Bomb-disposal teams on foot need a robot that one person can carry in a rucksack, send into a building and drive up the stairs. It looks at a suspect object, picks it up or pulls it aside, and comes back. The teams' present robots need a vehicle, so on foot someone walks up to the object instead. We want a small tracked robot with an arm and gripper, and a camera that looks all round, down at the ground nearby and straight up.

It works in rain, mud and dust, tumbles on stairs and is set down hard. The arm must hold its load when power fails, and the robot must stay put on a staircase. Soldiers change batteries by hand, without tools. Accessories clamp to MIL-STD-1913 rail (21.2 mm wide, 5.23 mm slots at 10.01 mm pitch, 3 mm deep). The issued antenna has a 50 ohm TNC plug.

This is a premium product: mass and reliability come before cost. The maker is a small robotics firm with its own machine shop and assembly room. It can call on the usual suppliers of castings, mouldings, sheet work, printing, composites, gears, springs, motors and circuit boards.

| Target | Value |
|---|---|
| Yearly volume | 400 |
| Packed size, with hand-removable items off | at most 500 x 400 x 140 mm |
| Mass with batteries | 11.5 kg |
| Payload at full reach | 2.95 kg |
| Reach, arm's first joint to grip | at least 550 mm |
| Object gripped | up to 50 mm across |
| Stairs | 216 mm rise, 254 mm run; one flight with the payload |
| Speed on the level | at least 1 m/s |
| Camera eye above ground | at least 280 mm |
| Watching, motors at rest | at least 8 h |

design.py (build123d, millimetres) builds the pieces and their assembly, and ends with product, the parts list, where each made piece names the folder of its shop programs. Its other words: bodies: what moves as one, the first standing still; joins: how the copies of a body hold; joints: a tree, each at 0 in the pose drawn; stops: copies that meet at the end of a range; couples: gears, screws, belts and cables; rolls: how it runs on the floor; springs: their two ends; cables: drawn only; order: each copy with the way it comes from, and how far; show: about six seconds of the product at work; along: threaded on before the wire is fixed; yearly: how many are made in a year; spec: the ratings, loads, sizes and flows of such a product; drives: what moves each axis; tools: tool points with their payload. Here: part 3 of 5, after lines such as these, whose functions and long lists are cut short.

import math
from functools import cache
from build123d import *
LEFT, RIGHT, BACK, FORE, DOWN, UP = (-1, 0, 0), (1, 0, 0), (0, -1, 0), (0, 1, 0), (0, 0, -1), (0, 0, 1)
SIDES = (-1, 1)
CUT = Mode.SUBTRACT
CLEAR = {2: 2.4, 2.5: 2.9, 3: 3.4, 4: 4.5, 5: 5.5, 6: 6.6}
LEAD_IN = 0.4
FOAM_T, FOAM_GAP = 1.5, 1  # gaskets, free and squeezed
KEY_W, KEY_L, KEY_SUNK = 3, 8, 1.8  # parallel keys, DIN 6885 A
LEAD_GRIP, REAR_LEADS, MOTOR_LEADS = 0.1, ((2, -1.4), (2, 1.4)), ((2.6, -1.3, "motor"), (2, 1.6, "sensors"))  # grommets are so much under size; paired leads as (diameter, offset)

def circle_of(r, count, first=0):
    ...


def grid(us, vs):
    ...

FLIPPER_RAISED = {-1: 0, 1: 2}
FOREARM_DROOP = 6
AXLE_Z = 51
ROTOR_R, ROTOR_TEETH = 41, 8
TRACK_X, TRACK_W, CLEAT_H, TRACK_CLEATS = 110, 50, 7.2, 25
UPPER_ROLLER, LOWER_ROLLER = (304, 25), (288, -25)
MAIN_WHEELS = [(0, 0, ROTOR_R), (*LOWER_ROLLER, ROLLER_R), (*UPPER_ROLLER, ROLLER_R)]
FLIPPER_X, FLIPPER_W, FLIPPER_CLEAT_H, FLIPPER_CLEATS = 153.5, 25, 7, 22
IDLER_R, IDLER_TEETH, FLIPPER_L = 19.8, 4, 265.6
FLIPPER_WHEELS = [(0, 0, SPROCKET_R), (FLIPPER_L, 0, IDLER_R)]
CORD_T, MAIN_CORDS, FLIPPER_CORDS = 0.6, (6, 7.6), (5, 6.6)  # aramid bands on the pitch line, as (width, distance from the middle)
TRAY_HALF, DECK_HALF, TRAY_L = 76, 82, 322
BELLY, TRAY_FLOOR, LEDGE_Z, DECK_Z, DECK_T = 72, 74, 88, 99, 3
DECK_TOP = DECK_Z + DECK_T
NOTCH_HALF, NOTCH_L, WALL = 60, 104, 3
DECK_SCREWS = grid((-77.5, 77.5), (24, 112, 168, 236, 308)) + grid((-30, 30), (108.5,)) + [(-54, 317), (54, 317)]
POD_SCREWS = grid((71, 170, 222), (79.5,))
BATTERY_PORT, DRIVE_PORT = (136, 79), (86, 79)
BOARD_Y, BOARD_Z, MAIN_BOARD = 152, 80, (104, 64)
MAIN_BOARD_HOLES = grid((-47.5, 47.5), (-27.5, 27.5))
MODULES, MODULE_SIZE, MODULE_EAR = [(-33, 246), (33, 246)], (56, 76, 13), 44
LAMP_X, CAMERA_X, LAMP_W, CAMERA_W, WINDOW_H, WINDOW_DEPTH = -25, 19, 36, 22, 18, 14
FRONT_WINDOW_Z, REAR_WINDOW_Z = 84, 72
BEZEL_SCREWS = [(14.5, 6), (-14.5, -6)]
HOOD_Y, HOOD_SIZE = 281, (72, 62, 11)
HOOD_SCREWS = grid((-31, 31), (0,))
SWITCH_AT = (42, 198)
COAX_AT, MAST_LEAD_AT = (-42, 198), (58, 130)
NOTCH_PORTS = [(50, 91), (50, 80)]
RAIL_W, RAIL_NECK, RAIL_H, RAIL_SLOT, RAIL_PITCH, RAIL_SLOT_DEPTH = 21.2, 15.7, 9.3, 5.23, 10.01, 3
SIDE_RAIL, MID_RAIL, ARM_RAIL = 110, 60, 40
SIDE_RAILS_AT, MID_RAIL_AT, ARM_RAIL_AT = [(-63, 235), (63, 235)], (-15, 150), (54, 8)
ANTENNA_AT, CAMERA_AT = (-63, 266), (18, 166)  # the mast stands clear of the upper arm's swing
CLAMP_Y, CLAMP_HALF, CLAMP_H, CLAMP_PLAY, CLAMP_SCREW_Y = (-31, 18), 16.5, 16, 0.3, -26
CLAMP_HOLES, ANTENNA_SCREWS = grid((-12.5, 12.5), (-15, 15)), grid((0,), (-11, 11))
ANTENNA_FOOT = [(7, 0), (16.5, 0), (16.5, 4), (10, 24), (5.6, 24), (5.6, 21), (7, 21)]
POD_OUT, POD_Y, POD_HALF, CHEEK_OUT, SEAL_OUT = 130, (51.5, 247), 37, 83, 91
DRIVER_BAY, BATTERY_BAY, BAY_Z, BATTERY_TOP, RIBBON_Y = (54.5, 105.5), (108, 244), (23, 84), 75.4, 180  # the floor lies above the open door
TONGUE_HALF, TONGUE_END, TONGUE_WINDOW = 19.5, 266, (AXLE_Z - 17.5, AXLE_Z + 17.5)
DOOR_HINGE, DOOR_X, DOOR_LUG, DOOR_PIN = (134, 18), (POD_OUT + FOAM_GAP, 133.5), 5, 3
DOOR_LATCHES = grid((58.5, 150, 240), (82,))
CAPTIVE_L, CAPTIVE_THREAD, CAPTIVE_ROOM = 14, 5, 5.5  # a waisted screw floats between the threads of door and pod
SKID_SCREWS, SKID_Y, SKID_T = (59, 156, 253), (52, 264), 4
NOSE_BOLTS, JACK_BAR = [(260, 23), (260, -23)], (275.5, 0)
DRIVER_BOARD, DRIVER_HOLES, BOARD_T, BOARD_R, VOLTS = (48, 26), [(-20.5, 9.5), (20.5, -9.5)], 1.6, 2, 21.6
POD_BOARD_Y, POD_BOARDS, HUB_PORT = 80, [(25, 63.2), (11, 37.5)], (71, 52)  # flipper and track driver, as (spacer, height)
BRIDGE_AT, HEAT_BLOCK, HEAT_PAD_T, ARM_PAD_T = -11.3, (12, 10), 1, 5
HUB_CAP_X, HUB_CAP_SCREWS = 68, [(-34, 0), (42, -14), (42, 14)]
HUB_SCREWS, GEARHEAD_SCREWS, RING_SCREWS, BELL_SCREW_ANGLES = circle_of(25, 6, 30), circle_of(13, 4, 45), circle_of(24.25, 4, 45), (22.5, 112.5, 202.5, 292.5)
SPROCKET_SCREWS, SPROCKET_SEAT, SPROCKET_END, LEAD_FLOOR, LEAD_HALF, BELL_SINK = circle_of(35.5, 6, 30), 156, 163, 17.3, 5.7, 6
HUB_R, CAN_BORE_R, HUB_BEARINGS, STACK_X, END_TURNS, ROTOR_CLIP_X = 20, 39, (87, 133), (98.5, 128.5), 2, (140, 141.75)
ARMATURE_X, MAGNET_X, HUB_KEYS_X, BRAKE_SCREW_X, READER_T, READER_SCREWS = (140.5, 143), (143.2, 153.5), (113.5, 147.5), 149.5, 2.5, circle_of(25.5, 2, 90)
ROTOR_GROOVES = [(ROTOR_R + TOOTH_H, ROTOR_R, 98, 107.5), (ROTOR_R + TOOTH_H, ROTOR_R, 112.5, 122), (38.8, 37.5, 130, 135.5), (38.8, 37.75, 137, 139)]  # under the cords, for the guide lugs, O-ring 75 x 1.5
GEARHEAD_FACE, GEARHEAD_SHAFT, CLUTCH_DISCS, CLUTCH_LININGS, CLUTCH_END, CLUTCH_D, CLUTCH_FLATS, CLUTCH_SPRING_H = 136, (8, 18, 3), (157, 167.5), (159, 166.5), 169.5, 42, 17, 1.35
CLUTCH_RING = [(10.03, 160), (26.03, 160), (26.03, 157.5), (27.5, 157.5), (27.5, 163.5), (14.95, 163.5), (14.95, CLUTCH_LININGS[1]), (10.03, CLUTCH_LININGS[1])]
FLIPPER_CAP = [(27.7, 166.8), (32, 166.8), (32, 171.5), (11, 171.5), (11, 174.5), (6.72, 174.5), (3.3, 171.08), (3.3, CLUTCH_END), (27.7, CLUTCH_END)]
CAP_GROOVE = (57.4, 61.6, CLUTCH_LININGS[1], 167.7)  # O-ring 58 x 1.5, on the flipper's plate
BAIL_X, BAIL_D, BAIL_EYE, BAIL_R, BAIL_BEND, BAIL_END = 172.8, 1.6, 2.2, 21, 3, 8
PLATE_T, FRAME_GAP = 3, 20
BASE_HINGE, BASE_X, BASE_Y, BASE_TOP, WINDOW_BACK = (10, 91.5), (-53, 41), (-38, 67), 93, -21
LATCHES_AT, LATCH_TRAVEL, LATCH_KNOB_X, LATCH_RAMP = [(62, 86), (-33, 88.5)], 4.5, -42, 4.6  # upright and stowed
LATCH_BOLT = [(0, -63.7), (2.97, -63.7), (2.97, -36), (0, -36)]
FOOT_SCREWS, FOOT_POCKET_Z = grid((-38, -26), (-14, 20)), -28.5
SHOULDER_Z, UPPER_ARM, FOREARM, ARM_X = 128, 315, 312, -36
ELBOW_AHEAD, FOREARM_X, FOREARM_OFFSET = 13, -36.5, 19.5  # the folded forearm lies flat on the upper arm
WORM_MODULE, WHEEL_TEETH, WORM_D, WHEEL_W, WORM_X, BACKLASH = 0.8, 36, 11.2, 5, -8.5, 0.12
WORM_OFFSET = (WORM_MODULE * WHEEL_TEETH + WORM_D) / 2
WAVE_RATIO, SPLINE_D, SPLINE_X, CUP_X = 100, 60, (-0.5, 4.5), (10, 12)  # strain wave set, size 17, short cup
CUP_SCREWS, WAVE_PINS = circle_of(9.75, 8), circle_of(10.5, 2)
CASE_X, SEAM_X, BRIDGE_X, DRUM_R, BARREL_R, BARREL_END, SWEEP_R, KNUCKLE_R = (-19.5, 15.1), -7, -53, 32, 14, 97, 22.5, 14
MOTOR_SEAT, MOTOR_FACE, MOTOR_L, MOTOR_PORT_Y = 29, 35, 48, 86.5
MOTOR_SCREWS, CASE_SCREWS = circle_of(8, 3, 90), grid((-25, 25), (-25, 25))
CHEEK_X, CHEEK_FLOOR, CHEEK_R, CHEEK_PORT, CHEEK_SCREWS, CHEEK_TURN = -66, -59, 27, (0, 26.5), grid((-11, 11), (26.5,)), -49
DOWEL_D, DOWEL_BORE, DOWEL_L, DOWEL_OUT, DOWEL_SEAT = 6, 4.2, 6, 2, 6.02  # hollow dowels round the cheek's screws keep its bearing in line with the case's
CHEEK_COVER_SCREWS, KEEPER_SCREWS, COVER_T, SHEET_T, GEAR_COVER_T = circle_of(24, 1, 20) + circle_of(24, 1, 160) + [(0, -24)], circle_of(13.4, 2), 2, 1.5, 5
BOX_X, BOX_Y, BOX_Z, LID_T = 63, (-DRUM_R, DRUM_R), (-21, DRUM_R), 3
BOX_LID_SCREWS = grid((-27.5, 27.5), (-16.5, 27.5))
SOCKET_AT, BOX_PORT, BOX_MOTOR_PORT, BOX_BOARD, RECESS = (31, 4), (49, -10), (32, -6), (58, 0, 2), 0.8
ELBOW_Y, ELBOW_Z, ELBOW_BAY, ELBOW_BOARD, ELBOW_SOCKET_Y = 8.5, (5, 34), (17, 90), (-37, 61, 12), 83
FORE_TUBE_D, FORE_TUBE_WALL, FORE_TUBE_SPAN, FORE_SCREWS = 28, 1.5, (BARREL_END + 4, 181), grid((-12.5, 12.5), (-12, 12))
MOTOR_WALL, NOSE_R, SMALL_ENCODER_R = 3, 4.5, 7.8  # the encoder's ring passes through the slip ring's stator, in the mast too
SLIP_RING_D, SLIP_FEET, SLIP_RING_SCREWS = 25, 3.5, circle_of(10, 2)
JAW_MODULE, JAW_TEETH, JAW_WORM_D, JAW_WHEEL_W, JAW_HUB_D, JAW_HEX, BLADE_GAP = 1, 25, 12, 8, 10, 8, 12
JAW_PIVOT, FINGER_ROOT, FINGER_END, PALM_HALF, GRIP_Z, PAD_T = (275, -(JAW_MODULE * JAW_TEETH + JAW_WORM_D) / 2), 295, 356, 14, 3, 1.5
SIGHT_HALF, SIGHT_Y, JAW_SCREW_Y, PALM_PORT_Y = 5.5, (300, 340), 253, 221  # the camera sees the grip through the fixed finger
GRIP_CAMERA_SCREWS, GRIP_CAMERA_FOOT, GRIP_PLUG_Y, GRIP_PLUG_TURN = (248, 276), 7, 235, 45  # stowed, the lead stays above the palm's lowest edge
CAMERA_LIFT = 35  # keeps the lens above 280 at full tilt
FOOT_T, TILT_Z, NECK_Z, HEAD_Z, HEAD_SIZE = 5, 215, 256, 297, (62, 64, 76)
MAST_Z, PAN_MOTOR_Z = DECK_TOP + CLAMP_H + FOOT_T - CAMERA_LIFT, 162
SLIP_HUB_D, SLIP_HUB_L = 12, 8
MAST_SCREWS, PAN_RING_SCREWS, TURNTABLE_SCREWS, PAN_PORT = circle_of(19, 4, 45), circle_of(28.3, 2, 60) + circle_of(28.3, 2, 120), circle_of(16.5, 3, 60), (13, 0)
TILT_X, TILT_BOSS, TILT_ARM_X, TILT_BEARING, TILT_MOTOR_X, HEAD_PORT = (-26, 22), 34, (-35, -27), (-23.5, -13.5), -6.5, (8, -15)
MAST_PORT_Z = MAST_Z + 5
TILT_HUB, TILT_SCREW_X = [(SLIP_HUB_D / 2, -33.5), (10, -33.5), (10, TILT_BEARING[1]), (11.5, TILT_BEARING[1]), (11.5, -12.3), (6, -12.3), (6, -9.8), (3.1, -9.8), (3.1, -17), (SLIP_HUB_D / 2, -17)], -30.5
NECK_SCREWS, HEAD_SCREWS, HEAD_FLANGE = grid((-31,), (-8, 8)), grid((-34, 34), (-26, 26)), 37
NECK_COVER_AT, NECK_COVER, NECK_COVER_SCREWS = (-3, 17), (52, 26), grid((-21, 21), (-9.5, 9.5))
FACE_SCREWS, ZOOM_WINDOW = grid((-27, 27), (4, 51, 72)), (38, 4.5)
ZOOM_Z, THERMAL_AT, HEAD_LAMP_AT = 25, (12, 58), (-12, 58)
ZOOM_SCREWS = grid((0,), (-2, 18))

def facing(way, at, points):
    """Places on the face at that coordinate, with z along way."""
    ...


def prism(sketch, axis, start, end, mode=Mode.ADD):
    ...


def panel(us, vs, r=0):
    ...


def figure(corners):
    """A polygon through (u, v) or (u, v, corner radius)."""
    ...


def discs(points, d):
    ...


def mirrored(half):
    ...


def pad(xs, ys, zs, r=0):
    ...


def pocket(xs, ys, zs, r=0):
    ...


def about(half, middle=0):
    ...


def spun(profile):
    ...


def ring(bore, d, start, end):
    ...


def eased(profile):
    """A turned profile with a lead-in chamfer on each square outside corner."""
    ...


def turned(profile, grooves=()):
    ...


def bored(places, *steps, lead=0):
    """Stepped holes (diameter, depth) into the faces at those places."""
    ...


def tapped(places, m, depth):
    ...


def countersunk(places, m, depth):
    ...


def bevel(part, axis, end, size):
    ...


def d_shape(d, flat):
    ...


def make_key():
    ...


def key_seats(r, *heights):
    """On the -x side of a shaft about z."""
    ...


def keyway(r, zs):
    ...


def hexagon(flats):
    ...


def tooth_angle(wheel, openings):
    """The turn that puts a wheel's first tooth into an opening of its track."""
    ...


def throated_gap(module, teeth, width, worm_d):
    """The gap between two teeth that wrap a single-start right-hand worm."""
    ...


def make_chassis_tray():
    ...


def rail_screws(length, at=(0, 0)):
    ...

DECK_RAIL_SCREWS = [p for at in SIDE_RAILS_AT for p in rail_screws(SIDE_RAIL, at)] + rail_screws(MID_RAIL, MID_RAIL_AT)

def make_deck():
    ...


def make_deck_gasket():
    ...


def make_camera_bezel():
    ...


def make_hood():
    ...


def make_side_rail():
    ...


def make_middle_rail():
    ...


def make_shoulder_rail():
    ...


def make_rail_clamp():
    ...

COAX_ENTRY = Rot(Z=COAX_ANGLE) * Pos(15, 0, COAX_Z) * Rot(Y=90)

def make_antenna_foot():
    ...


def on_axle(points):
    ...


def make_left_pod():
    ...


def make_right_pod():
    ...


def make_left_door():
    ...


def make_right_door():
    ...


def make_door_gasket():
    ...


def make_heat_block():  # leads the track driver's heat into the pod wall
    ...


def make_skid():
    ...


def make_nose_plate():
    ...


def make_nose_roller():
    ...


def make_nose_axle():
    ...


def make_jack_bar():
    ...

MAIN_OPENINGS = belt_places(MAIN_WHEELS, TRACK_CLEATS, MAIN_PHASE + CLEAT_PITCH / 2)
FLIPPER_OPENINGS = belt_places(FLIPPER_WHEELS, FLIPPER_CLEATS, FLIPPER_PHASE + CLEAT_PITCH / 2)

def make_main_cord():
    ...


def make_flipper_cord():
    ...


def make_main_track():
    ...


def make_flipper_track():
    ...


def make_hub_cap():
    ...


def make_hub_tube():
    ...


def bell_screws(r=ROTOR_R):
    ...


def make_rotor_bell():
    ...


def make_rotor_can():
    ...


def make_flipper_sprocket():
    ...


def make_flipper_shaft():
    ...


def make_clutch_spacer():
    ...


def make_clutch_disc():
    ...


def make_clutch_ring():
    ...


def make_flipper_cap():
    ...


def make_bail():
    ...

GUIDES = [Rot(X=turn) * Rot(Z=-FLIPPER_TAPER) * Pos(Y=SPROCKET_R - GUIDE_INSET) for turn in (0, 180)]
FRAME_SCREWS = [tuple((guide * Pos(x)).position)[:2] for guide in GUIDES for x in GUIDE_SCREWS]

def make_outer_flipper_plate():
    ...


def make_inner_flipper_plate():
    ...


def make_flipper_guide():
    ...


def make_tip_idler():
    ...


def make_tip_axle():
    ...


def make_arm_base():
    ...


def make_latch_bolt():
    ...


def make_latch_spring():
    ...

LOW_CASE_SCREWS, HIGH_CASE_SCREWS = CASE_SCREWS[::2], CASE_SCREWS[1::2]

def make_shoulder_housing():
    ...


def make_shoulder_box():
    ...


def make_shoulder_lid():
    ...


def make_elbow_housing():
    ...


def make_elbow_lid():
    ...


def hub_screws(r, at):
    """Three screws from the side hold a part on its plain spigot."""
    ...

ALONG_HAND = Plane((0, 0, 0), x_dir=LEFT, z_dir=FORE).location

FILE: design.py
@cache
def make_tilt_arm():
    axis = [(0, 0)]
    with BuildPart() as arm:
        with BuildSketch(Plane.YZ.offset(TILT_ARM_X[0])):
            Circle(17)
            add(panel(about(17), (0, NECK_Z - TILT_Z)))
        extrude(amount=TILT_ARM_X[1] - TILT_ARM_X[0])
        bevel(arm, Axis.X, 0, 1)
        prism(discs(axis, 23.5), "x", TILT_ARM_X[1], TILT_BEARING[0])
        bored(facing(RIGHT, TILT_BEARING[0], axis), (20.03, 10.2), lead=LEAD_IN)
        bored([Plane.YZ.location * place for place in hub_screws(17, TILT_SCREW_X)], (CLEAR[3], 8))
        tapped(facing(UP, NECK_Z - TILT_Z, NECK_SCREWS), 3, 8)
    return arm.part


@cache
def make_camera_neck():
    height, (x, z) = HEAD_Z - NECK_Z, NECK_COVER_AT
    with BuildPart() as neck:
        prism(figure([(-36.5, -19, 5), (HEAD_FLANGE, -19), (HEAD_FLANGE, 19), (-36.5, 19, 5)]), "z", 0, height - 6)
        bevel(neck, Axis.Z, 0, 1.5)
        prism(figure([(-40, 0), (25, 0, 3), (25, 18, 14), (HEAD_FLANGE, height - 6), (-40, height - 6)]), "y", *about(19), Mode.INTERSECT)  # it flares into the flange
        pad(about(HEAD_FLANGE), about(32), (height - 6, height), 3)
        pocket((-34.5, 23), about(17), (3, height), 5.2)
        for s in SIDES:  # room for the head's grommet
            pocket((-28, 22), (s * 5, s * 29), (height - 4, height), 5.2)
        bored(facing(DOWN, 0, NECK_SCREWS), (CLEAR[3], 3))
        bored(facing(UP, height, HEAD_SCREWS), (3, 6))
        bored(facing(DOWN, 0, [(PAN_PORT[0], 9)]), (8, 3))
        bored(facing(FORE, 19, [NECK_COVER_AT]), (14, 2))  # the head's lead is drawn up by this hole
        bored(facing(FORE, 19, [(x + u, z + v) for u, v in NECK_COVER_SCREWS]), (2.5, 3))
    return neck.part


@cache
def make_neck_cover():
    with BuildPart() as cover:
        with BuildSketch():
            RectangleRounded(*NECK_COVER, 3)
            add(discs([(-17, 0)], 11), mode=CUT)
            with Locations((16, 0)):
                SlotOverall(14, 7, rotation=20, mode=CUT)
            add(discs(NECK_COVER_SCREWS, CLEAR[2.5]), mode=CUT)
        extrude(amount=SHEET_T)
    return cover.part


@cache
def make_camera_head():
    width, depth, height = HEAD_SIZE
    side, r = width / 2 - 2, 6.2
    with BuildPart() as head:
        prism(figure(mirrored([(width / 2, 0), (width / 2, height, 3)])), "y", *about(depth / 2))
        for x, y in HEAD_SCREWS:
            pad(about(3, x), about(6, y), (0, 4))
        pad(about(HEAD_FLANGE), about(depth / 2), (0, 1.5))  # shuts the neck
        boss = FACE_SCREWS[1][1]
        prism(figure(mirrored([(side - 6.5, 3, r), (side - 6.5, 9.5), (side, 9.5, r), (side, boss - 7, r), (side - 5, boss - 2), (side - 5, boss + 2), (side, boss + 7, r), (side, height - 8.5, r),
                               (side - 6.5, height - 8.5), (side - 6.5, height - 2, r)])), "y", 2 - depth / 2, depth / 2, CUT)
        with BuildSketch(Plane.YZ.offset(width / 2)):
            with Locations((0, 41)), GridLocations(0, 10, 1, 6):
                SlotOverall(50, 3.2)
        extrude(amount=-0.7, mode=CUT)
        tapped(facing(FORE, depth / 2, FACE_SCREWS), 2.5, 6.5)
        bored(facing(DOWN, 0, HEAD_SCREWS), (CLEAR[3], 4))
        countersunk(facing(DOWN, 0, ZOOM_SCREWS), 3, 3)
        bored(facing(DOWN, 0, [HEAD_PORT]), (8, 3))
    return head.part


@cache
def make_camera_face():
    width, _, height = HEAD_SIZE
    with BuildPart() as face:
        prism(figure(mirrored([(width / 2, 0), (width / 2, height, 3)])), "y", 0, 3)
        prism(discs([(0, ZOOM_Z)], 43), "y", 3, 7)
        bevel(face, Axis.Y, -1, 1)
        bored(facing(FORE, 7, [(0, ZOOM_Z)]), (ZOOM_WINDOW[0] + 0.1, 7 - ZOOM_WINDOW[1]), (34, 7), lead=LEAD_IN)
        bored(facing(FORE, 3, [THERMAL_AT]), (17, 3))
        prism(panel(about(9, HEAD_LAMP_AT[0]), about(8.5, HEAD_LAMP_AT[1]), 2.1), "y", 0, 3, CUT)
        bored(facing(FORE, 3, FACE_SCREWS), (CLEAR[2.5], 3))
    return face.part


# ---------------------------------------------------------------- boards

@cache
def make_main_board():
    with BuildPart() as board:
        pad(about(MAIN_BOARD[0] / 2), about(MAIN_BOARD[1] / 2), (0, BOARD_T), BOARD_R)
        bored(facing(UP, BOARD_T, MAIN_BOARD_HOLES), (3.2, BOARD_T))
    return board.part


@cache
def make_driver_board():
    with BuildPart() as board:
        pad(about(DRIVER_BOARD[0] / 2), about(DRIVER_BOARD[1] / 2), (0, BOARD_T), BOARD_R)
        bored(facing(UP, BOARD_T, DRIVER_HOLES), (2.7, BOARD_T))
    return board.part


@cache
def make_track_driver_board():
    with BuildPart() as board:
        add(make_driver_board())
    return board.part


# ---------------------------------------------------------------- bought parts

def shank(m, length):
    return [(0, -length), (0.4 * m, -length), (m / 2, 0.1 * m - length)]


def socket_screw(profile, key):
    top = profile[-1][1]
    with BuildPart() as screw:
        add(spun(profile))
        prism(hexagon(key), "z", top - 0.55 * key, top, CUT)
    return screw.part


@cache
def make_cap_screw(m, length):
    r = {2: 1.9, 2.5: 2.25, 3: 2.75, 4: 3.5}[m]
    return socket_screw([*shank(m, length), (m / 2, 0), (r, 0), (r, 0.9 * m), (0.9 * r, m), (0, m)], 0.8 * m)


@cache
def make_low_screw():
    return socket_screw([*shank(4, 6), (2, 0), (3.5, 0), (3.5, 2.5), (3.2, 2.8), (0, 2.8)], 2.5)


@cache
def make_button_screw(m, length):
    r, high = {2.5: (2.35, 1.4), 3: (2.85, 1.65), 4: (3.8, 2.2)}[m]
    return socket_screw([*shank(m, length), (m / 2, 0), (r, 0), (r, 0.2 * high), (0.8 * r, 0.65 * high), (0.48 * r, high), (0, high)], 0.63 * m)


@cache
def make_flat_screw(m, length):
    return socket_screw([*shank(m, length), (m / 2, -0.62 * m), (1.12 * m, 0), (0, 0)], 0.63 * m)


@cache
def make_set_screw(m, length):
    return socket_screw([*shank(m, length), (m / 2, 0), (0, 0)], m / 2)


@cache
def make_hex_bolt(m, length):
    with BuildPart() as bolt:
        add(spun([*shank(m, length), (m / 2, 0), (0, 0)]))
        prism(hexagon(m + 3), "z", 0, 0.7 * m)
    return bolt.part


@cache
def make_thumb_screw(m, length, head, high):
    with BuildPart() as screw:
        turned([*shank(m, length), (m / 2, 0), (head / 2, 0), (head / 2, high), (0, high)])
        prism(discs(circle_of(head / 2 + 0.3, 12), 1.4), "z", 0, high, CUT)
    return screw.part


@cache
def make_captive_screw():
    with BuildPart() as screw:
        add(make_thumb_screw(4, CAPTIVE_L, 13, 4))
        add(ring(2.8, 5, CAPTIVE_THREAD - CAPTIVE_L, 0), mode=CUT)
    return screw.part


@cache
def make_nut(m, flats, high):
    with BuildPart() as nut:
        prism(hexagon(flats), "z", 0, high)
        bored(facing(UP, high, [(0, 0)]), (m, high))
    return nut.part


@cache
def make_ring(bore, d, high):
    return ring(bore, d, 0, high)


@cache
def make_pin(d, length):
    return spun([(0, 0), (0.4 * d, 0), (d / 2, d / 10), (d / 2, length - d / 10), (0.4 * d, length), (0, length)])


@cache
def make_hollow_dowel():
    with BuildPart() as dowel:
        add(ring(DOWEL_BORE, DOWEL_D, DOWEL_OUT - DOWEL_L, DOWEL_OUT))
        for end in (0, -1):
            bevel(dowel, Axis.Z, end, 0.5)
    return dowel.part


@cache
def make_circlip(bore, d, thick):
    with BuildPart() as clip:
        add(ring(bore, d, 0, thick))
        pocket((0, d), about(d / 11), (0, thick))
    return clip.part


@cache
def make_inner_ring(bore, d, width):
    return ring(bore, bore + 0.32 * (d - bore), 0, width)


@cache
def make_outer_ring(bore, d, width):
    """The outer ring with the balls and both seals."""
    seal, land = bore / 2 + 0.16 * (d - bore) + 0.05, d / 2 - 0.15 * (d - bore)
    return spun([(seal, 0.2), (land, 0.2), (land, 0), (d / 2 - 0.3, 0), (d / 2, 0.3), (d / 2, width - 0.3), (d / 2 - 0.3, width), (land, width), (land, width - 0.2), (seal, width - 0.2)])


@cache
def make_disc_spring(bore, d, thick, high):
    return spun([(d / 2, 0), (d / 2, thick), (bore / 2, high), (bore / 2, high - thick)])


@cache
def make_grommet(bore, hole=8):
    r = hole / 2
    return spun([(bore / 2, -4), (r, -4), (r + 0.7, -3), (r, -3), (r, 0), (r + 1.2, 0), (r + 0.5, 1.5), (bore / 2, 1.5)])


def pierced(body, leads):
    """A rubber body with a tight hole for each lead."""
    with BuildPart() as seal:
        add(body)
        for d, beside, *_ in leads:
            prism(discs([(beside, 0)], d - LEAD_GRIP), "z", -5, 5, CUT)
    return seal.part


@cache
def make_twin_grommet():
    return pierced(make_grommet(0, 8.2), REAR_LEADS)


@cache
def make_twin_sleeve():
    return pierced(make_ring(0, 7.2, 4), MOTOR_LEADS)


@cache
def make_stator():
    """Its sleeve lies between the inner rings of the rotor's bearings."""
    sleeve = HUB_BEARINGS[0] + 7, HUB_BEARINGS[1]
    with BuildPart() as stator:
        add([ring(40.02, 43.8, *sleeve), ring(43, 72, *STACK_X), ring(48.5, 66, STACK_X[0] - END_TURNS, STACK_X[1] + END_TURNS)])
        with Locations((0, 0, sum(STACK_X) / 2)), PolarLocations(30.5, 36):
            Box(13, 1, 40, mode=CUT)
        keyway(HUB_R, sleeve)
    return stator.part


@cache
def make_brake_magnet():
    with BuildPart() as magnet:
        add(ring(40.02, 62, *MAGNET_X))
        keyway(HUB_R, MAGNET_X)
        pocket((0, 23.8), about(4.5), MAGNET_X)  # the way of its own lead and the encoder's
        bored(facing(LEFT, -31, [(0, BRAKE_SCREW_X)]), (3, 10))
        bored(facing(UP, MAGNET_X[1], READER_SCREWS), (2, 4.5))
    return magnet.part


@cache
def make_flipper_encoder():
    with BuildPart() as reader:
        add(ring(42, 57, 0, READER_T))
        countersunk(facing(UP, READER_T, READER_SCREWS), 2, READER_T)
    return reader.part

@cache
def make_brake_armature():
    """The armature with its flat spring and mounting rim."""
    with BuildPart() as armature:
        add(ring(46, 77.5, *ARMATURE_X))
        bored(facing(UP, ARMATURE_X[1], SPROCKET_SCREWS), (CLEAR[2.5], 3))
    return armature.part


@cache
def make_magnet_ring():
    with BuildPart() as rotor:
        add(ring(75.5, 2 * CAN_BORE_R - 0.05, *STACK_X))
        with Locations((0, 0, sum(STACK_X) / 2)), PolarLocations(37.2, 42):
            Box(1.6, 4.5, STACK_X[1] - STACK_X[0])
    return rotor.part


@cache
def make_gearmotor(d, length, shaft, pilot=0, m=0):
    """The front face lies on z = 0; the motor is a little slimmer than its gearhead."""
    with BuildPart() as motor:
        add(spun([(0, -length), (d / 2 - 0.2, -length), (d / 2 - 0.2, -0.6 * length), (d / 2, -0.6 * length), (d / 2, 0), (0, 0)]))
        if pilot:
            prism(discs([(0, 0)], pilot - 0.04), "z", 0, 1.5)
            bored(facing(UP, 0, GEARHEAD_SCREWS if m == 3 else MOTOR_SCREWS), (m, 5))
        bored(facing(UP, 1.5, [(0, 0)]), (shaft + 0.06, 9.5))
        prism(discs([(0, 0)], shaft + 2.2), "z", -8, -6.95, CUT)  # the shaft's retaining ring
    return motor.part


@cache
def make_motor_shaft(d, length, flat):
    with BuildPart() as shaft:
        prism(discs([(0, 0)], d + 2), "z", -8, -7)
        prism(discs([(0, 0)], d), "z", -7, 0.5)
        prism(d_shape(d - 0.02, flat - 0.01), "z", 0.5, length)
    return shaft.part


@cache
def make_joint_motor():
    with BuildPart() as motor:
        add(spun([(0, -MOTOR_L), (11, -MOTOR_L), (11, 0), (4.98, 0), (4.98, 1.5), (2.03, 1.5), (2.03, -8), (0, -8)]))
        bored(facing(UP, 0, MOTOR_SCREWS), (2, 5))
    return motor.part


@cache
def make_tang_shaft():
    with BuildPart() as shaft:
        prism(discs([(0, 0)], 4), "z", -8, 9.5)
        for s in SIDES:
            pocket(about(4), (s * 1.02, s * 4), (5.5, 10))
    return shaft.part


@cache
def make_circular_spline():
    with BuildPart() as spline:
        add(ring(43.4, SPLINE_D - 0.04, *SPLINE_X))
    return spline.part


@cache
def make_flexspline():
    with BuildPart() as cup:
        add(spun([(21, SPLINE_X[0]), (21.6, SPLINE_X[0]), (21.6, CUP_X[0] + 1.2), (13.6, CUP_X[0] + 1.2), (13.6, CUP_X[1]), (5.5, CUP_X[1]), (5.5, CUP_X[0]), (13.6, CUP_X[0]), (13.6, CUP_X[0] + 0.7), (21, CUP_X[0] + 0.7)]))
        bored(facing(UP, CUP_X[1], CUP_SCREWS), (CLEAR[4], 2))
    return cup.part


@cache
def make_wave_generator():
    with BuildPart() as wave:
        add(ring(16, 41.9, *SPLINE_X))  # the bronze wheel carries it, clear of the shaft
        bored(facing(UP, SPLINE_X[1], WAVE_PINS), (3.05, 5))
    return wave.part


@cache
def make_jaw_wheel():
    with BuildPart() as wheel:
        add(ring(JAW_HUB_D, JAW_MODULE * (JAW_TEETH + 3), *about(JAW_WHEEL_W / 2)))
        Torus(-JAW_PIVOT[1], JAW_WORM_D / 2 - JAW_MODULE, mode=CUT)
        gap = throated_gap(JAW_MODULE, JAW_TEETH, JAW_WHEEL_W, JAW_WORM_D)
        with PolarLocations(0, JAW_TEETH, 180 / JAW_TEETH):
            add(gap, mode=CUT)
        keyway(JAW_HUB_D / 2, about(JAW_WHEEL_W / 2))
    return wheel.part


@cache
def make_slip_ring_stator():
    """The brush plate stands on two feet, over the encoder."""
    with BuildPart() as stator:
        add(ring(14, SLIP_RING_D, 0, SLIP_FEET))
        prism(panel(about(SLIP_RING_D), about(3)), "z", 0, SLIP_FEET, Mode.INTERSECT)
        add(ring(12.6, SLIP_RING_D, SLIP_FEET, SLIP_FEET + 3))
        bored(facing(UP, SLIP_FEET + 3, SLIP_RING_SCREWS), (4, 3), (CLEAR[2], SLIP_FEET + 3))
    return stator.part


@cache
def make_block(width, depth, high, r=0):
    with BuildPart() as block:
        pad(about(width / 2), about(depth / 2), (0, high), r)
    return block.part


@cache
def make_battery():
    with BuildPart() as battery:
        pad((BATTERY_BAY[0] + 0.3, BATTERY_BAY[1] - 0.3), (BAY_Z[0], BATTERY_TOP), about(25.4), 6.5)
        for rib, headroom in ((BATTERY_PORT[0], 2.2), (204, 0.4)):  # the contact block and a guide
            pad(about(6, rib), (72, BAY_Z[1] - headroom), about(25.4), 1.5)
        for s in SIDES:
            pocket(about(12, RIBBON_Y), BAY_Z, sorted((s * 24, s * 25.4)))
            bored(facing((0, 0, s), s * 25.4, grid(about(2.2, BATTERY_PORT[0]), BATTERY_PORT[1:])), (2, 7))
    return battery.part


@cache
def make_battery_ribbon():
    """Fast on top of the pack; its free end hangs down the face, behind the door."""
    with BuildPart() as ribbon:
        prism(figure([(-10, 0), (24.2, 0), (24.2, -42), (24.7, -42), (24.7, 0.5), (-10, 0.5)]), "y", *about(10))
    return ribbon.part


@cache
def make_battery_plug():
    with BuildPart() as plug:
        turned([(0, -2 * WALL), (4.45, -2 * WALL), (4.45, 0), (0, 0)])
        prism(discs(grid(about(2.2), (0,)), 2), "z", 0, 6)
    return plug.part


@cache
def make_o_ring(bore, cord):
    with BuildPart() as seal:
        Torus((bore + cord) / 2, cord / 2)
    return seal.part


@cache
def make_module():
    width, length, high = MODULE_SIZE
    ears = grid((0,), about(MODULE_EAR))
    with BuildPart() as module:
        pad(about(width / 2), about(length / 2), (0, high), 2)
        pad(about(5), about(MODULE_EAR + 4), about(0.8, BOARD_Z - TRAY_FLOOR + 0.8), 2)
        bored(facing(UP, high, ears), (CLEAR[3], high))
    return module.part


@cache
def make_lensed(width, high, depth, lens, proud, r=1, count=1):
    """A camera or lamp: a case behind z = 0 and its lenses in front."""
    with BuildPart() as unit:
        pad(about(width / 2), about(high / 2), (-depth, 0), r)
        with BuildSketch():
            with GridLocations(lens + 1, 0, count, 1):
                Circle(lens / 2)
        extrude(amount=proud)
    return unit.part


@cache
def make_zoom_camera():
    with BuildPart() as camera:
        prism(panel(about(20), (3, 46), 4), "y", -8, HEAD_SIZE[1] / 2)
        prism(discs([(0, ZOOM_Z)], 33.8), "y", HEAD_SIZE[1] / 2, HEAD_SIZE[1] / 2 + 4)
        bored(facing(DOWN, 3, ZOOM_SCREWS), (3, 6))
    return camera.part


@cache
def make_gripper_camera():
    with BuildPart() as camera:
        rear, front = GRIP_CAMERA_SCREWS
        pad(about(10), (GRIP_PLUG_Y - 10, front + 4), (0, GRIP_CAMERA_FOOT), 4)
        prism(panel(about(11), (0, 31), 4), "y", rear + 4, front - 6)
        prism(discs([(0, 22)], 14), "y", front - 6, front - 3.5)
        bored(facing(UP, GRIP_CAMERA_FOOT, grid((0,), GRIP_CAMERA_SCREWS)), (CLEAR[3], GRIP_CAMERA_FOOT))
        bored(facing(UP, GRIP_CAMERA_FOOT, [(0, GRIP_PLUG_Y)]), (12, 6.5))
    return camera.part


@cache
def make_angled_plug():
    with BuildPart() as plug:
        turned([(0, -6), (6, -6), (6, 0), (9, 0), (9, 8), (7.5, 8), (7.5, 10), (9, 10), (9, 17), (7, 17), (7, 30), (0, 30)])
        prism(discs([(0, 24)], 11), "y", 0, 18)
    return plug.part


@cache
def make_socket():
    with BuildPart() as socket:
        turned([(0, -9), (8, -9), (8, 0), (11, 0), (11, 3), (7.5, 3), (7.5, 6), (0, 6)])
    return socket.part


@cache
def make_mast_socket():
    return spun(eased([(0, -8), (8, -8), (8, 0), (10, 0), (10, 3), (6, 3), (6, -3.5), (0, -3.5)]))


@cache
def make_coax_socket():
    return spun([(0, -8), (4.5, -8), (4.5, -DECK_T), (3.175, -DECK_T), (3.175, 7), (0, 7)])


@cache
def make_coax_plug():
    with BuildPart() as plug:
        prism(hexagon(8), "z", 2.5, 9)
        prism(discs([(0, 0)], 5), "z", 9, 13)
        bored(facing(DOWN, 2.5, [(0, 0)]), (6.35, 4.5))
    return plug.part


@cache
def make_antenna_jack():
    return spun([(0, 10), (6.8, 10), (6.8, 21), (5.5, 21), (5.5, 35), (0, 35)])


@cache
def make_slip_hub():
    with BuildPart() as hub:
        prism(discs([(0, 0)], SLIP_HUB_D - 0.05), "z", 0, SLIP_HUB_L)
        prism(d_shape(6, 2.5), "z", 0, SLIP_HUB_L, CUT)
    return hub.part


@cache
def make_dust_cap():
    with BuildPart() as cap:
        turned([(7.5, 0), (10, 0), (10, 9), (2.5, 9), (2.5, 12), (0, 12), (0, 7), (7.5, 7)])
        prism(discs(circle_of(10.4, 16), 1.8), "z", 0, 9, CUT)
    return cap.part


@cache
def make_main_switch():
    return spun(eased([(0, -10), (6, -10), (6, 0), (8, 0), (8, 2), (4.5, 2), (4.5, 4), (0, 4)]))


@cache
def make_antenna_spring():
    with BuildPart() as spring:
        add(spun([(0, 9), (5.5, 9), (5.5, 0), (8, 0), (8, 20), (0, 20)]))
        with Locations(*[(0, 0, 2.5 + 5 * k) for k in range(4)]):
            Torus(7.8, 2)
    return spring.part


@cache
def make_antenna_whip():
    with BuildPart() as whip:
        add(make_antenna_rod(13, 97))
        add(ring(12, 14, 69, 70.5))
    return whip.part


@cache
def make_antenna_rod(d, length):
    return spun(eased([(0, 0), (d / 2, 0), (d / 2, length), (0, length)]))


# ---------------------------------------------------------------- places; left copies come before right ones, the shoulder's before the elbow's

def frame(origin, z, x=None):
    return Plane(origin, x_dir=x, z_dir=z).location


def within(frames, places):
    return [outer * inner for outer in frames for inner in places]


def along(frames, *heights):
    return within(frames, [Pos(Z=z) for z in heights])


def track_plane(x):
    return frame((x, 0, AXLE_Z), RIGHT, FORE)


def outward(x, points):
    return [place for s in SIDES for place in facing((s, 0, 0), s * x, points)]


def inward(x, points):
    return [place for s in SIDES for place in facing((-s, 0, 0), s * x, points)]


ROTOR_TURN, HALF_TOOTH = tooth_angle(MAIN_WHEELS[0], MAIN_OPENINGS) % (360 / ROTOR_TEETH), 180 / ROTOR_TEETH
HUBS = [frame((0, 0, AXLE_Z), (s, 0, 0), FORE) for s in SIDES]
ROTORS = [hub * Rot(Z=s * (ROTOR_TURN + HALF_TOOTH) - HALF_TOOTH) for s, hub in zip(SIDES, HUBS)]
FLIPPERS = [hub * Rot(Z=s * (180 - FLIPPER_RAISED[s])) for s, hub in zip(SIDES, HUBS)]
TRACKS = [track_plane(s * TRACK_X) for s in SIDES]
FLIPPER_TRACKS = [track_plane(s * FLIPPER_X) * Rot(Z=180 - FLIPPER_RAISED[s]) for s in SIDES]
NOSE_FACE, FRAME_IN, FRAME_OUT = TONGUE_HALF + PLATE_T, FLIPPER_X - FRAME_GAP / 2 - PLATE_T, FLIPPER_X + FRAME_GAP / 2 + PLATE_T
FLIPPER_DRIVERS, TRACK_DRIVERS = ([frame((s * (TRAY_HALF + WALL + spacer), POD_BOARD_Y, z), (s, 0, 0), FORE) for s in SIDES] for spacer, z in POD_BOARDS)
POD_DRIVERS = [board for pair in zip(FLIPPER_DRIVERS, TRACK_DRIVERS) for board in pair]
(LONG_SPACER, _), (SHORT_SPACER, _) = POD_BOARDS
WINDOWS = [frame((0, TRAY_L, FRONT_WINDOW_Z), FORE, LEFT), frame((0, BASE_Y[0], REAR_WINDOW_Z), BACK, RIGHT)]
MAIN = Pos(0, BOARD_Y, BOARD_Z)
CLAMPS = [Pos(*ANTENNA_AT, DECK_TOP), Pos(MID_RAIL_AT[0], CAMERA_AT[1], DECK_TOP)]
FEED = CLAMPS[0] * Pos(Z=CLAMP_H) * COAX_ENTRY
ANTENNA_NUT = CLAMPS[0] * Pos(Z=CLAMP_H + ANTENNA_FOOT[3][1])
ANTENNA = ANTENNA_NUT * Pos(Z=2)

SHOULDER = Pos(Z=SHOULDER_Z)
TUBE_TOP = SHOULDER * Pos(ARM_X, 0, UPPER_ARM)
ELBOW_AXIS = SHOULDER * Pos(0, ELBOW_AHEAD, UPPER_ARM)
ELBOW = ELBOW_AXIS * Rot(X=-FOREARM_DROOP)
ACROSS = frame((0, 0, 0), RIGHT, FORE)
JOINTS = ((SHOULDER, -1), (ELBOW, 1))
CASES = [SHOULDER * ACROSS * Rot(Z=180), ELBOW * ACROSS]
CHEEKS = [CASES[0], CASES[1] * Rot(Z=CHEEK_TURN)]
SHAFTS = [SHOULDER * ACROSS, ELBOW_AXIS * ACROSS * Rot(Z=90)]
WHEELS = within(CASES, [Rot(Z=90)])
WORMS = [joint * frame((WORM_X, 0, up * WORM_OFFSET), FORE, (0, 0, -up)) for joint, up in JOINTS]
JOINT_MOTORS = [joint * frame((WORM_X, MOTOR_FACE, up * WORM_OFFSET), BACK, (-up, 0, 0)) for joint, up in JOINTS]
ARM_DRIVERS = [SHOULDER * frame(BOX_BOARD, LEFT, FORE), ELBOW * frame(ELBOW_BOARD, UP, FORE)]
SOCKETS = [SHOULDER * Pos(*SOCKET_AT, BOX_Z[1] - RECESS), ELBOW * frame((CASE_X[1] + 2, ELBOW_SOCKET_Y, WORM_OFFSET), RIGHT, FORE)]
FORE_AXIS = ELBOW * Pos(FOREARM_X, 0, FOREARM_OFFSET)
WRIST = FORE_AXIS * ALONG_HAND
HAND = FORE_AXIS * Rot(Y=-90)
SPINDLE_AT = HAND * ALONG_HAND
JAW_DRIVE = HAND * frame((0, JAW_PIVOT[0], 0), FORE, DOWN)
FINGER = HAND * Pos(0, *JAW_PIVOT) * ACROSS
JAW_WHEEL, GUARDS, THRUSTS = FINGER * Rot(Z=90), [FINGER * Rot(Y=180), FINGER], [JAW_DRIVE * Rot(X=180), JAW_DRIVE]
CAMERA_PLUGS = [HAND * frame((0, GRIP_PLUG_Y, PALM_HALF + GRIP_CAMERA_FOOT), UP, FORE) * Rot(Z=GRIP_PLUG_TURN), frame((*MAST_LEAD_AT, DECK_TOP + 3), UP, FORE)]
LINK_PLUGS = [SHOULDER * frame((22, 0, 0), RIGHT), ELBOW * frame((-36, 31, 26), FORE), HAND * Pos(0, PALM_PORT_Y, -7)]
LOOSE_CAP = frame((-62.5, 216, 402), (-0.6, -0.8, 0.3))
CAMERA = Pos(*CAMERA_AT, CAMERA_LIFT)
TILT = CAMERA * Pos(Z=TILT_Z) * ACROSS
HEAD = CAMERA * Pos(Z=HEAD_Z)
CAMERA_MOTORS = [CAMERA * Pos(Z=PAN_MOTOR_Z) * Rot(Z=90), TILT * Pos(Z=TILT_MOTOR_X) * Rot(X=180)]
WRIST_MOTOR = WRIST * Pos(Z=FORE_TUBE_SPAN[1])
SLIP_RINGS = along([WRIST_MOTOR, CAMERA_MOTORS[0]], MOTOR_WALL)
TILT_WALL = CAMERA_MOTORS[1] * Pos(Z=2.5)
ENCODERS = [*within(CHEEKS, [Pos(Z=CHEEK_FLOOR) * Rot(X=180)]), TILT_WALL * Rot(Z=300)]
DOUBLE_BEARINGS = [*along(HUBS, 141.5), TILT * Pos(Z=TILT_BEARING[1]) * Rot(X=180)]
NECK_FRONT = CAMERA * frame((NECK_COVER_AT[0], 19, NECK_Z + NECK_COVER_AT[1]), FORE, LEFT)
LATCHES = [Pos(0, *at) * ACROSS for at in LATCHES_AT]
GROMMETS = [*facing(BACK, NOTCH_L, NOTCH_PORTS[:1]), *within([SHOULDER], facing(DOWN, BOX_Z[0], [BOX_PORT]))]
SMALL_GROMMETS = [CAMERA * frame((PAN_PORT[0], 9, NECK_Z), DOWN), HEAD * frame((*HEAD_PORT, 0), DOWN)]
SLEEVES = [HAND * frame((0, PALM_PORT_Y, PALM_HALF), DOWN), CAMERA * frame((PAN_PORT[0], 19, 196), BACK), FEED * Pos(Z=-2) * Rot(X=180)]
TWIN_SLEEVES = within([SHOULDER], [frame((WORM_X + BARREL_R + 1.5, MOTOR_PORT_Y, -WORM_OFFSET), LEFT, UP), frame((BOX_MOTOR_PORT[0], BOX_Y[1] + 1, BOX_MOTOR_PORT[1]), BACK, UP)])

if __name__ == "__main__":
    assembly = Compound(children=[
        Pos() * make_chassis_tray(),  # Chassis tray-1
        Pos(Z=DECK_Z - FOAM_GAP) * make_deck_gasket(),  # Deck gasket-1
        Pos(Z=DECK_Z) * make_deck(),  # Deck-1
        *[at * make_flat_screw(3, 10) for at in facing(UP, DECK_TOP, DECK_SCREWS)],  # Deck screw
        MAIN * make_main_board(),  # Main board-1
        Pos(*MODULES[0], TRAY_FLOOR) * make_module(),  # Radio-1
        Pos(*MODULES[1], TRAY_FLOOR) * make_module(),  # Computer-1
        *[MAIN * at * make_button_screw(3, 6) for at in facing(UP, BOARD_T, MAIN_BOARD_HOLES)],  # Tray screw
        *[Pos(x, y + s * MODULE_EAR, BOARD_Z + BOARD_T) * make_button_screw(3, 6) for x, y in MODULES for s in SIDES],  # Tray screw
        *[at * Pos(LAMP_X, 0, -4) * make_lensed(LAMP_W - 0.3, WINDOW_H - 0.3, 10, 9, 1.9, 3.5, 3) for at in WINDOWS],  # Drive lamp
        *[at * Pos(CAMERA_X, 0, -4) * make_lensed(CAMERA_W - 0.3, WINDOW_H - 0.3, 10, 12, 1.9, 3.5) for at in WINDOWS],  # Drive camera
        *[at * Pos(LAMP_X, 0, -2) * make_block(LAMP_W - 0.3, WINDOW_H - 0.3, 2, 3.4) for at in WINDOWS],  # Lamp window
        *[at * Pos(CAMERA_X, 0, -2) * make_block(CAMERA_W - 0.3, WINDOW_H - 0.3, 2, 3.4) for at in WINDOWS],  # Camera window
        WINDOWS[0] * Pos(CAMERA_X) * make_camera_bezel(),  # Camera bezel-1
        *[WINDOWS[0] * Pos(CAMERA_X) * at * make_button_screw(2.5, 6) for at in facing(UP, SHEET_T, BEZEL_SCREWS)],  # Bezel screw
        Pos(*SWITCH_AT, DECK_TOP) * make_main_switch(),  # Main switch-1
        Pos(*SWITCH_AT, DECK_TOP - DECK_T - 2.5) * make_nut(12, 14, 2.5),  # Switch nut-1
        Pos(0, HOOD_Y, DECK_TOP) * make_block(35, 35, 6, 2),  # GPS antenna-1
        Pos(0, HOOD_Y, DECK_TOP) * make_hood(),  # Hood-1
        *[Pos(x, y + HOOD_Y, DECK_TOP + HOOD_SIZE[2]) * make_flat_screw(3, 20) for x, y in HOOD_SCREWS],  # Hood screw
        *[Pos(*at, DECK_TOP) * make_side_rail() for at in SIDE_RAILS_AT],  # Side rail
        Pos(*MID_RAIL_AT, DECK_TOP) * make_middle_rail(),  # Middle rail-1
        *[at * make_cap_screw(3, 12) for at in facing(UP, DECK_TOP + 3, DECK_RAIL_SCREWS)],  # Rail screw
        *[at * make_nut(3, 5.5, 4) for at in facing(DOWN, DECK_Z, DECK_RAIL_SCREWS + [(x, y + HOOD_Y) for x, y in HOOD_SCREWS])],  # Deck nut
        *[at * make_grommet(4 - LEAD_GRIP) for at in GROMMETS],  # Grommet
        frame((NOTCH_PORTS[1][0], NOTCH_L, NOTCH_PORTS[1][1]), BACK, RIGHT) * make_twin_grommet(),  # Twin grommet-1
        *[at * make_grommet(3 - LEAD_GRIP) for at in SMALL_GROMMETS],  # Small grommet
        *[at * make_ring(3 - LEAD_GRIP, 5.7, 4) for at in SLEEVES],  # Sleeve grommet
        *[at * make_ring(2 - LEAD_GRIP, 5.7, 4) for at in facing(BACK, WINDOW_BACK + 1, grid((-16, 16), (REAR_WINDOW_Z,)))],  # Small sleeve
        *[at * make_twin_sleeve() for at in TWIN_SLEEVES],  # Twin sleeve
        CAMERA * frame((0, -22, MAST_PORT_Z), FORE) * make_ring(4 - LEAD_GRIP, 7.2, 4),  # Large sleeve-1
        Pos(*MAST_LEAD_AT, DECK_TOP) * make_mast_socket(),  # Mast socket-1
        Pos(*COAX_AT, DECK_TOP) * make_coax_socket(),  # Coax socket-1
        Pos(*COAX_AT, DECK_TOP) * make_nut(6.35, 8, 2),  # Coax nut-1
        Pos(*COAX_AT, DECK_TOP) * make_coax_plug(),  # Coax plug-1
        *[at * make_rail_clamp() for at in CLAMPS],  # Rail clamp
        *[at * Pos(0, CLAMP_SCREW_Y, RAIL_H - RAIL_SLOT_DEPTH + 20) * make_thumb_screw(5, 20, 16, 5) for at in CLAMPS],  # Clamp screw
        CLAMPS[0] * Pos(Z=CLAMP_H) * make_antenna_foot(),  # Antenna foot-1
        *[CLAMPS[0] * at * make_flat_screw(4, 12) for at in facing(DOWN, RAIL_H + CLAMP_PLAY, ANTENNA_SCREWS)],  # Antenna screw
        CLAMPS[0] * Pos(Z=CLAMP_H) * make_antenna_jack(),  # Antenna jack-1
        ANTENNA_NUT * make_nut(11, 14, 2),  # Antenna nut-1
        ANTENNA * make_antenna_spring(),  # Antenna spring-1
        ANTENNA * Pos(Z=20) * make_antenna_rod(12, 117),  # Antenna mast-1
        ANTENNA * Pos(Z=57) * make_ring(12, 14, 23),  # Antenna collar-1
        ANTENNA * Pos(Z=137) * make_antenna_whip(),  # Antenna whip-1

        Pos() * make_left_pod(),  # Left pod-1
        Pos() * make_right_pod(),  # Right pod-1
        *[at * make_button_screw(4, 10) for at in outward(TRAY_HALF + WALL, POD_SCREWS)],  # Pod screw
        *[Pos(X=s * (TRAY_HALF + WALL + 25.4)) * ACROSS * make_battery() for s in SIDES],  # Battery
        *[frame((s * (TRAY_HALF + WALL + 25.4), RIBBON_Y, BATTERY_TOP), UP, (s, 0, 0)) * make_battery_ribbon() for s in SIDES],  # Battery ribbon
        *[frame((s * (TRAY_HALF + WALL), *BATTERY_PORT), (s, 0, 0), FORE) * make_battery_plug() for s in SIDES],  # Battery plug
        *[at * make_o_ring(10, 1.5) for at in outward(TRAY_HALF + 0.575, [BATTERY_PORT, DRIVE_PORT])],  # Port seal
        *[at * make_grommet(10.6, 12.5) for at in inward(TRAY_HALF, [HUB_PORT])],  # Large grommet
        Pos() * make_left_door(),  # Left door-1
        Pos() * make_right_door(),  # Right door-1
        *[Pos(X=s * (DOOR_X[0] - FOAM_T / 2)) * ACROSS * make_door_gasket() for s in SIDES],  # Door gasket
        *[frame((s * DOOR_HINGE[0], y, DOOR_HINGE[1]), way) * make_pin(DOOR_PIN, 12) for s in SIDES for y, way in zip(POD_Y, (FORE, BACK))],  # Door pin
        *[at * make_captive_screw() for at in outward(DOOR_X[1], DOOR_LATCHES)],  # Door latch
        *[at * make_driver_board() for at in FLIPPER_DRIVERS + ARM_DRIVERS],  # Driver board
        *[at * make_track_driver_board() for at in TRACK_DRIVERS],  # Track driver board
        *[at * make_button_screw(2.5, 6) for at in within(POD_DRIVERS + ARM_DRIVERS, facing(UP, BOARD_T, DRIVER_HOLES))],  # Board screw
        *[at * make_nut(2.5, 4.5, SHORT_SPACER) for at in within(TRACK_DRIVERS, facing(DOWN, 0, DRIVER_HOLES))],  # Board spacer
        *[at * make_nut(2.5, 4.5, LONG_SPACER) for at in within(FLIPPER_DRIVERS, facing(DOWN, 0, DRIVER_HOLES))],  # Long spacer
        *[at * Pos(BRIDGE_AT) * make_heat_block() for at in along(TRACK_DRIVERS, -SHORT_SPACER)],  # Heat block
        *[at * Pos(BRIDGE_AT) * make_block(HEAT_BLOCK[0], HEAT_BLOCK[0], HEAT_PAD_T) for at in along(TRACK_DRIVERS, -HEAT_PAD_T)],  # Heat pad
        *[at * Pos(BRIDGE_AT) * make_block(HEAT_BLOCK[0], HEAT_BLOCK[0], ARM_PAD_T) for at in along(ARM_DRIVERS, -ARM_PAD_T)],  # Arm heat pad
        *[board * at * make_flat_screw(2.5, 8) for board, (spacer, _) in zip(POD_DRIVERS, 2 * POD_BOARDS) for at in facing(DOWN, -spacer - WALL, DRIVER_HOLES)],  # Spacer screw
        *[Pos(s * TRACK_X, 0, AXLE_Z) * Rot(Y=turn) * Pos(Z=POD_HALF) * make_skid() for s in SIDES for turn in (0, 180)],  # Skid
        *[frame((s * TRACK_X, y, AXLE_Z + up * (POD_HALF + SKID_T)), (0, 0, up)) * make_flat_screw(3, 8) for s in SIDES for up in (1, -1) for y in SKID_SCREWS],  # Skid screw
        *[at * make_nose_plate() for at in along(TRACKS, *about(TONGUE_HALF + PLATE_T / 2))],  # Nose plate
        *[at * make_nose_roller() for at in within(TRACKS, facing(UP, 0, [UPPER_ROLLER, LOWER_ROLLER]))],  # Nose roller
        *[at * make_nose_axle() for at in within(TRACKS, facing(UP, 0, [UPPER_ROLLER, LOWER_ROLLER]))],  # Nose axle
        *[at * Pos(JACK_BAR) * make_jack_bar() for at in TRACKS],  # Jack bar
        *[frame((s * TRACK_X, TONGUE_END + 20, AXLE_Z), FORE) * make_cap_screw(4, 20) for s in SIDES],  # Jack screw
        *[track * at * make_button_screw(4, 10) for track in TRACKS for s in SIDES for at in facing((0, 0, s), s * NOSE_FACE, [UPPER_ROLLER, LOWER_ROLLER, JACK_BAR])],  # Axle screw
        *[track * at * make_hex_bolt(5, 10) for track in TRACKS for s in SIDES for at in facing((0, 0, s), s * NOSE_FACE, NOSE_BOLTS)],  # Nose bolt
        *[at * make_main_track() for at in TRACKS],  # Main track
        *[at * make_main_cord() for at in along(TRACKS, *about(MAIN_CORDS[1]))],  # Main cord

        *[at * make_hub_tube() for at in HUBS],  # Hub tube
        *[at * make_flat_screw(4, 10) for at in inward(TRAY_HALF, on_axle(HUB_SCREWS))],  # Hub screw
        *[at * make_hub_cap() for at in HUBS],  # Hub cap
        *[at * make_flat_screw(3, 14) for at in inward(HUB_CAP_X, on_axle(HUB_CAP_SCREWS))],  # Hub cap screw
        *[at * make_gearmotor(32, 65.5, GEARHEAD_SHAFT[0], 16, 3) for at in along(HUBS, GEARHEAD_FACE)],  # Flipper motor
        *[at * make_motor_shaft(*GEARHEAD_SHAFT) for at in along(FLIPPERS, GEARHEAD_FACE)],  # Flipper motor shaft
        *[at * make_button_screw(3, 6) for at in within(HUBS, facing(UP, GEARHEAD_FACE + 2, GEARHEAD_SCREWS))],  # Gearhead screw
        *[at * make_inner_ring(40, 52, 7) for at in [*along(HUBS, *HUB_BEARINGS), CAMERA * Pos(Z=177)]],  # Large bearing inner ring
        *[at * make_outer_ring(40, 52, 7) for at in [*along(HUBS, *HUB_BEARINGS), CAMERA * Pos(Z=177)]],  # Large bearing outer ring
        *[at * make_ring(54.9, 63.1, 5) for at in along(HUBS, SEAL_OUT - 5, SPROCKET_END - 5)],  # Rotor seal
        *[at * make_key() for at in [*within(HUBS, key_seats(HUB_R, *HUB_KEYS_X)), *within([JAW_WHEEL], key_seats(JAW_HUB_D / 2, 0))]],  # Parallel key
        *[at * make_stator() for at in HUBS],  # Track stator
        *[at * make_magnet_ring() for at in ROTORS],  # Track magnets
        *[at * make_rotor_bell() for at in ROTORS],  # Rotor bell
        *[at * make_rotor_can() for at in ROTORS],  # Rotor can
        *[at * make_flat_screw(2.5, 6) for at in within(ROTORS, bell_screws(ROTOR_R - 0.2))],  # Bell screw
        *[at * make_circlip(37.5, 45, 1.75) for at in along(HUBS, ROTOR_CLIP_X[0])],  # Rotor circlip
        *[at * make_ring(40.05, 45, MAGNET_X[0] - ROTOR_CLIP_X[1]) for at in along(HUBS, ROTOR_CLIP_X[1])],  # Brake shim
        *[at * make_brake_armature() for at in ROTORS],  # Brake armature
        *[at * make_brake_magnet() for at in HUBS],  # Brake magnet
        *[at * Pos(Z=KEY_W + 8) * make_set_screw(3, 8) for at in within(HUBS, key_seats(HUB_R, BRAKE_SCREW_X))],  # Brake set screw
        *[at * make_o_ring(75, 1.5) for at in along(ROTORS, sum(ROTOR_GROOVES[-1][2:]) / 2)],  # Sprocket seal
        *[at * make_flipper_sprocket() for at in ROTORS],  # Flipper sprocket
        *[at * make_cap_screw(2.5, 20) for at in within(ROTORS, facing(UP, SPROCKET_SEAT, SPROCKET_SCREWS))],  # Sprocket screw
        *[at * make_flipper_encoder() for at in along(HUBS, MAGNET_X[1])],  # Flipper encoder
        *[at * make_flat_screw(2, 6) for at in within(HUBS, facing(UP, MAGNET_X[1] + READER_T, READER_SCREWS))],  # Encoder screw
        *[at * make_ring(45, 52, 3.5) for at in along(HUBS, CLUTCH_RING[0][1] - 3.5)],  # Flipper encoder ring
        *[at * make_flipper_shaft() for at in FLIPPERS],  # Flipper shaft
        *[at * make_inner_ring(20, 32, 10) for at in DOUBLE_BEARINGS],  # Double bearing inner ring
        *[at * make_outer_ring(20, 32, 10) for at in DOUBLE_BEARINGS],  # Double bearing outer ring
        *[at * make_circlip(28, 33.7, 1.2) for at in along(DOUBLE_BEARINGS, 10)],  # Bore circlip
        *[at * make_clutch_spacer() for at in FLIPPERS],  # Clutch spacer

        *[at * frame((0, 0, CLUTCH_DISCS[0]), DOWN) * make_disc_spring(20.4, 40, 1, CLUTCH_SPRING_H) for at in FLIPPERS],  # Flipper disc spring
        *[at * make_clutch_disc() for at in along(FLIPPERS, *CLUTCH_DISCS)],  # Clutch disc
        *[at * make_clutch_ring() for at in FLIPPERS],  # Clutch ring
        *[at * make_ring(34, CLUTCH_D, 1) for at in along(FLIPPERS, *CLUTCH_LININGS)],  # Clutch lining
        *[at * make_button_screw(3, 6) for at in within(FLIPPERS, facing(UP, FRAME_OUT, RING_SCREWS))],  # Ring screw
        *[at * make_flipper_cap() for at in FLIPPERS],  # Flipper cap
        *[at * make_flat_screw(6, 16) for at in along(FLIPPERS, FLIPPER_CAP[4][1])],  # Clutch screw
        *[at * make_o_ring(58, 1.5) for at in along(FLIPPERS, sum(CAP_GROOVE[2:]) / 2)],  # Cap seal
        *[at * make_bail() for at in along(FLIPPERS, BAIL_X)],  # Bail
        *[at * make_outer_flipper_plate() for at in along(FLIPPERS, FRAME_OUT - PLATE_T)],  # Outer flipper plate
        *[at * make_inner_flipper_plate() for at in along(FLIPPERS, FRAME_IN)],  # Inner flipper plate
        *[at * make_flipper_guide() for at in within(FLIPPER_TRACKS, GUIDES)],  # Flipper guide
        *[at * make_button_screw(3, 10) for at in within(FLIPPERS, facing(UP, FRAME_OUT, FRAME_SCREWS) + facing(DOWN, FRAME_IN, FRAME_SCREWS))],  # Frame screw
        *[at * Pos(FLIPPER_L) * Rot(Z=tooth_angle(FLIPPER_WHEELS[1], FLIPPER_OPENINGS)) * make_tip_idler() for at in FLIPPER_TRACKS],  # Tip idler
        *[at * Pos(FLIPPER_L) * make_tip_axle() for at in FLIPPER_TRACKS],  # Tip axle
        *[at * Pos(FLIPPER_L, 0, FRAME_OUT) * make_hex_bolt(4, 10) for at in FLIPPERS],  # Tip bolt
        *[at * frame((FLIPPER_L, 0, FRAME_IN), DOWN) * make_button_screw(4, 10) for at in FLIPPERS],  # Tip screw
        *[at * make_flipper_track() for at in FLIPPER_TRACKS],  # Flipper track
        *[at * make_flipper_cord() for at in along(FLIPPER_TRACKS, *about(FLIPPER_CORDS[1]))],  # Flipper cord

        Pos() * make_arm_base(),  # Arm base-1
        *[at * make_pin(6, 16) for at in inward(TRAY_HALF - 1, [BASE_HINGE])],  # Base pin
        *[at * make_latch_bolt() for at in LATCHES],  # Latch bolt
        *[at * make_latch_spring() for at in along(LATCHES, LATCH_BOLT[-1][1])],  # Latch spring
        *[at * frame((7.5 * way, 0, LATCH_KNOB_X), (way, 0, 0)) * make_thumb_screw(3, 10, 9, 6) for at, way in zip(LATCHES, (1, -1))],  # Latch knob
        SHOULDER * make_shoulder_housing(),  # Shoulder housing-1
        *[at * make_cap_screw(4, 16) for at in facing(DOWN, 85, FOOT_SCREWS)],  # Foot screw
        SHOULDER * make_shoulder_box(),  # Shoulder box-1
        *[SHOULDER * at * make_cap_screw(3, 12) for at in facing(LEFT, CASE_X[1] - 6, HIGH_CASE_SCREWS) + facing(RIGHT, CASE_X[1] + 6, LOW_CASE_SCREWS)],  # Box screw
        SHOULDER * make_shoulder_lid(),  # Shoulder lid-1
        *[SHOULDER * at * make_flat_screw(3, 8) for at in facing(RIGHT, BOX_X + LID_T, BOX_LID_SCREWS)],  # Box lid screw
        SHOULDER * Pos(*ARM_RAIL_AT, BOX_Z[1]) * make_shoulder_rail(),  # Shoulder rail-1
        *[SHOULDER * at * make_cap_screw(3, 6) for at in facing(UP, BOX_Z[1] + 3, rail_screws(ARM_RAIL, ARM_RAIL_AT))],  # Shoulder rail screw
        *[at * make_socket() for at in SOCKETS],  # Accessory socket
        *[at * Pos(Z=-2.5) * Rot(Z=30) * make_nut(16, 18, 2.5) for at in (SOCKETS[0] * Pos(Z=RECESS - WALL), Pos(*MAST_LEAD_AT, DECK_Z))],  # Socket nut
        *[at * make_dust_cap() for at in [*along(SOCKETS, 3), LOOSE_CAP]],  # Dust cap
        ELBOW * make_elbow_housing(),  # Elbow housing-1
        ELBOW * Pos(Z=ELBOW_Z[1]) * make_elbow_lid(),  # Elbow lid-1
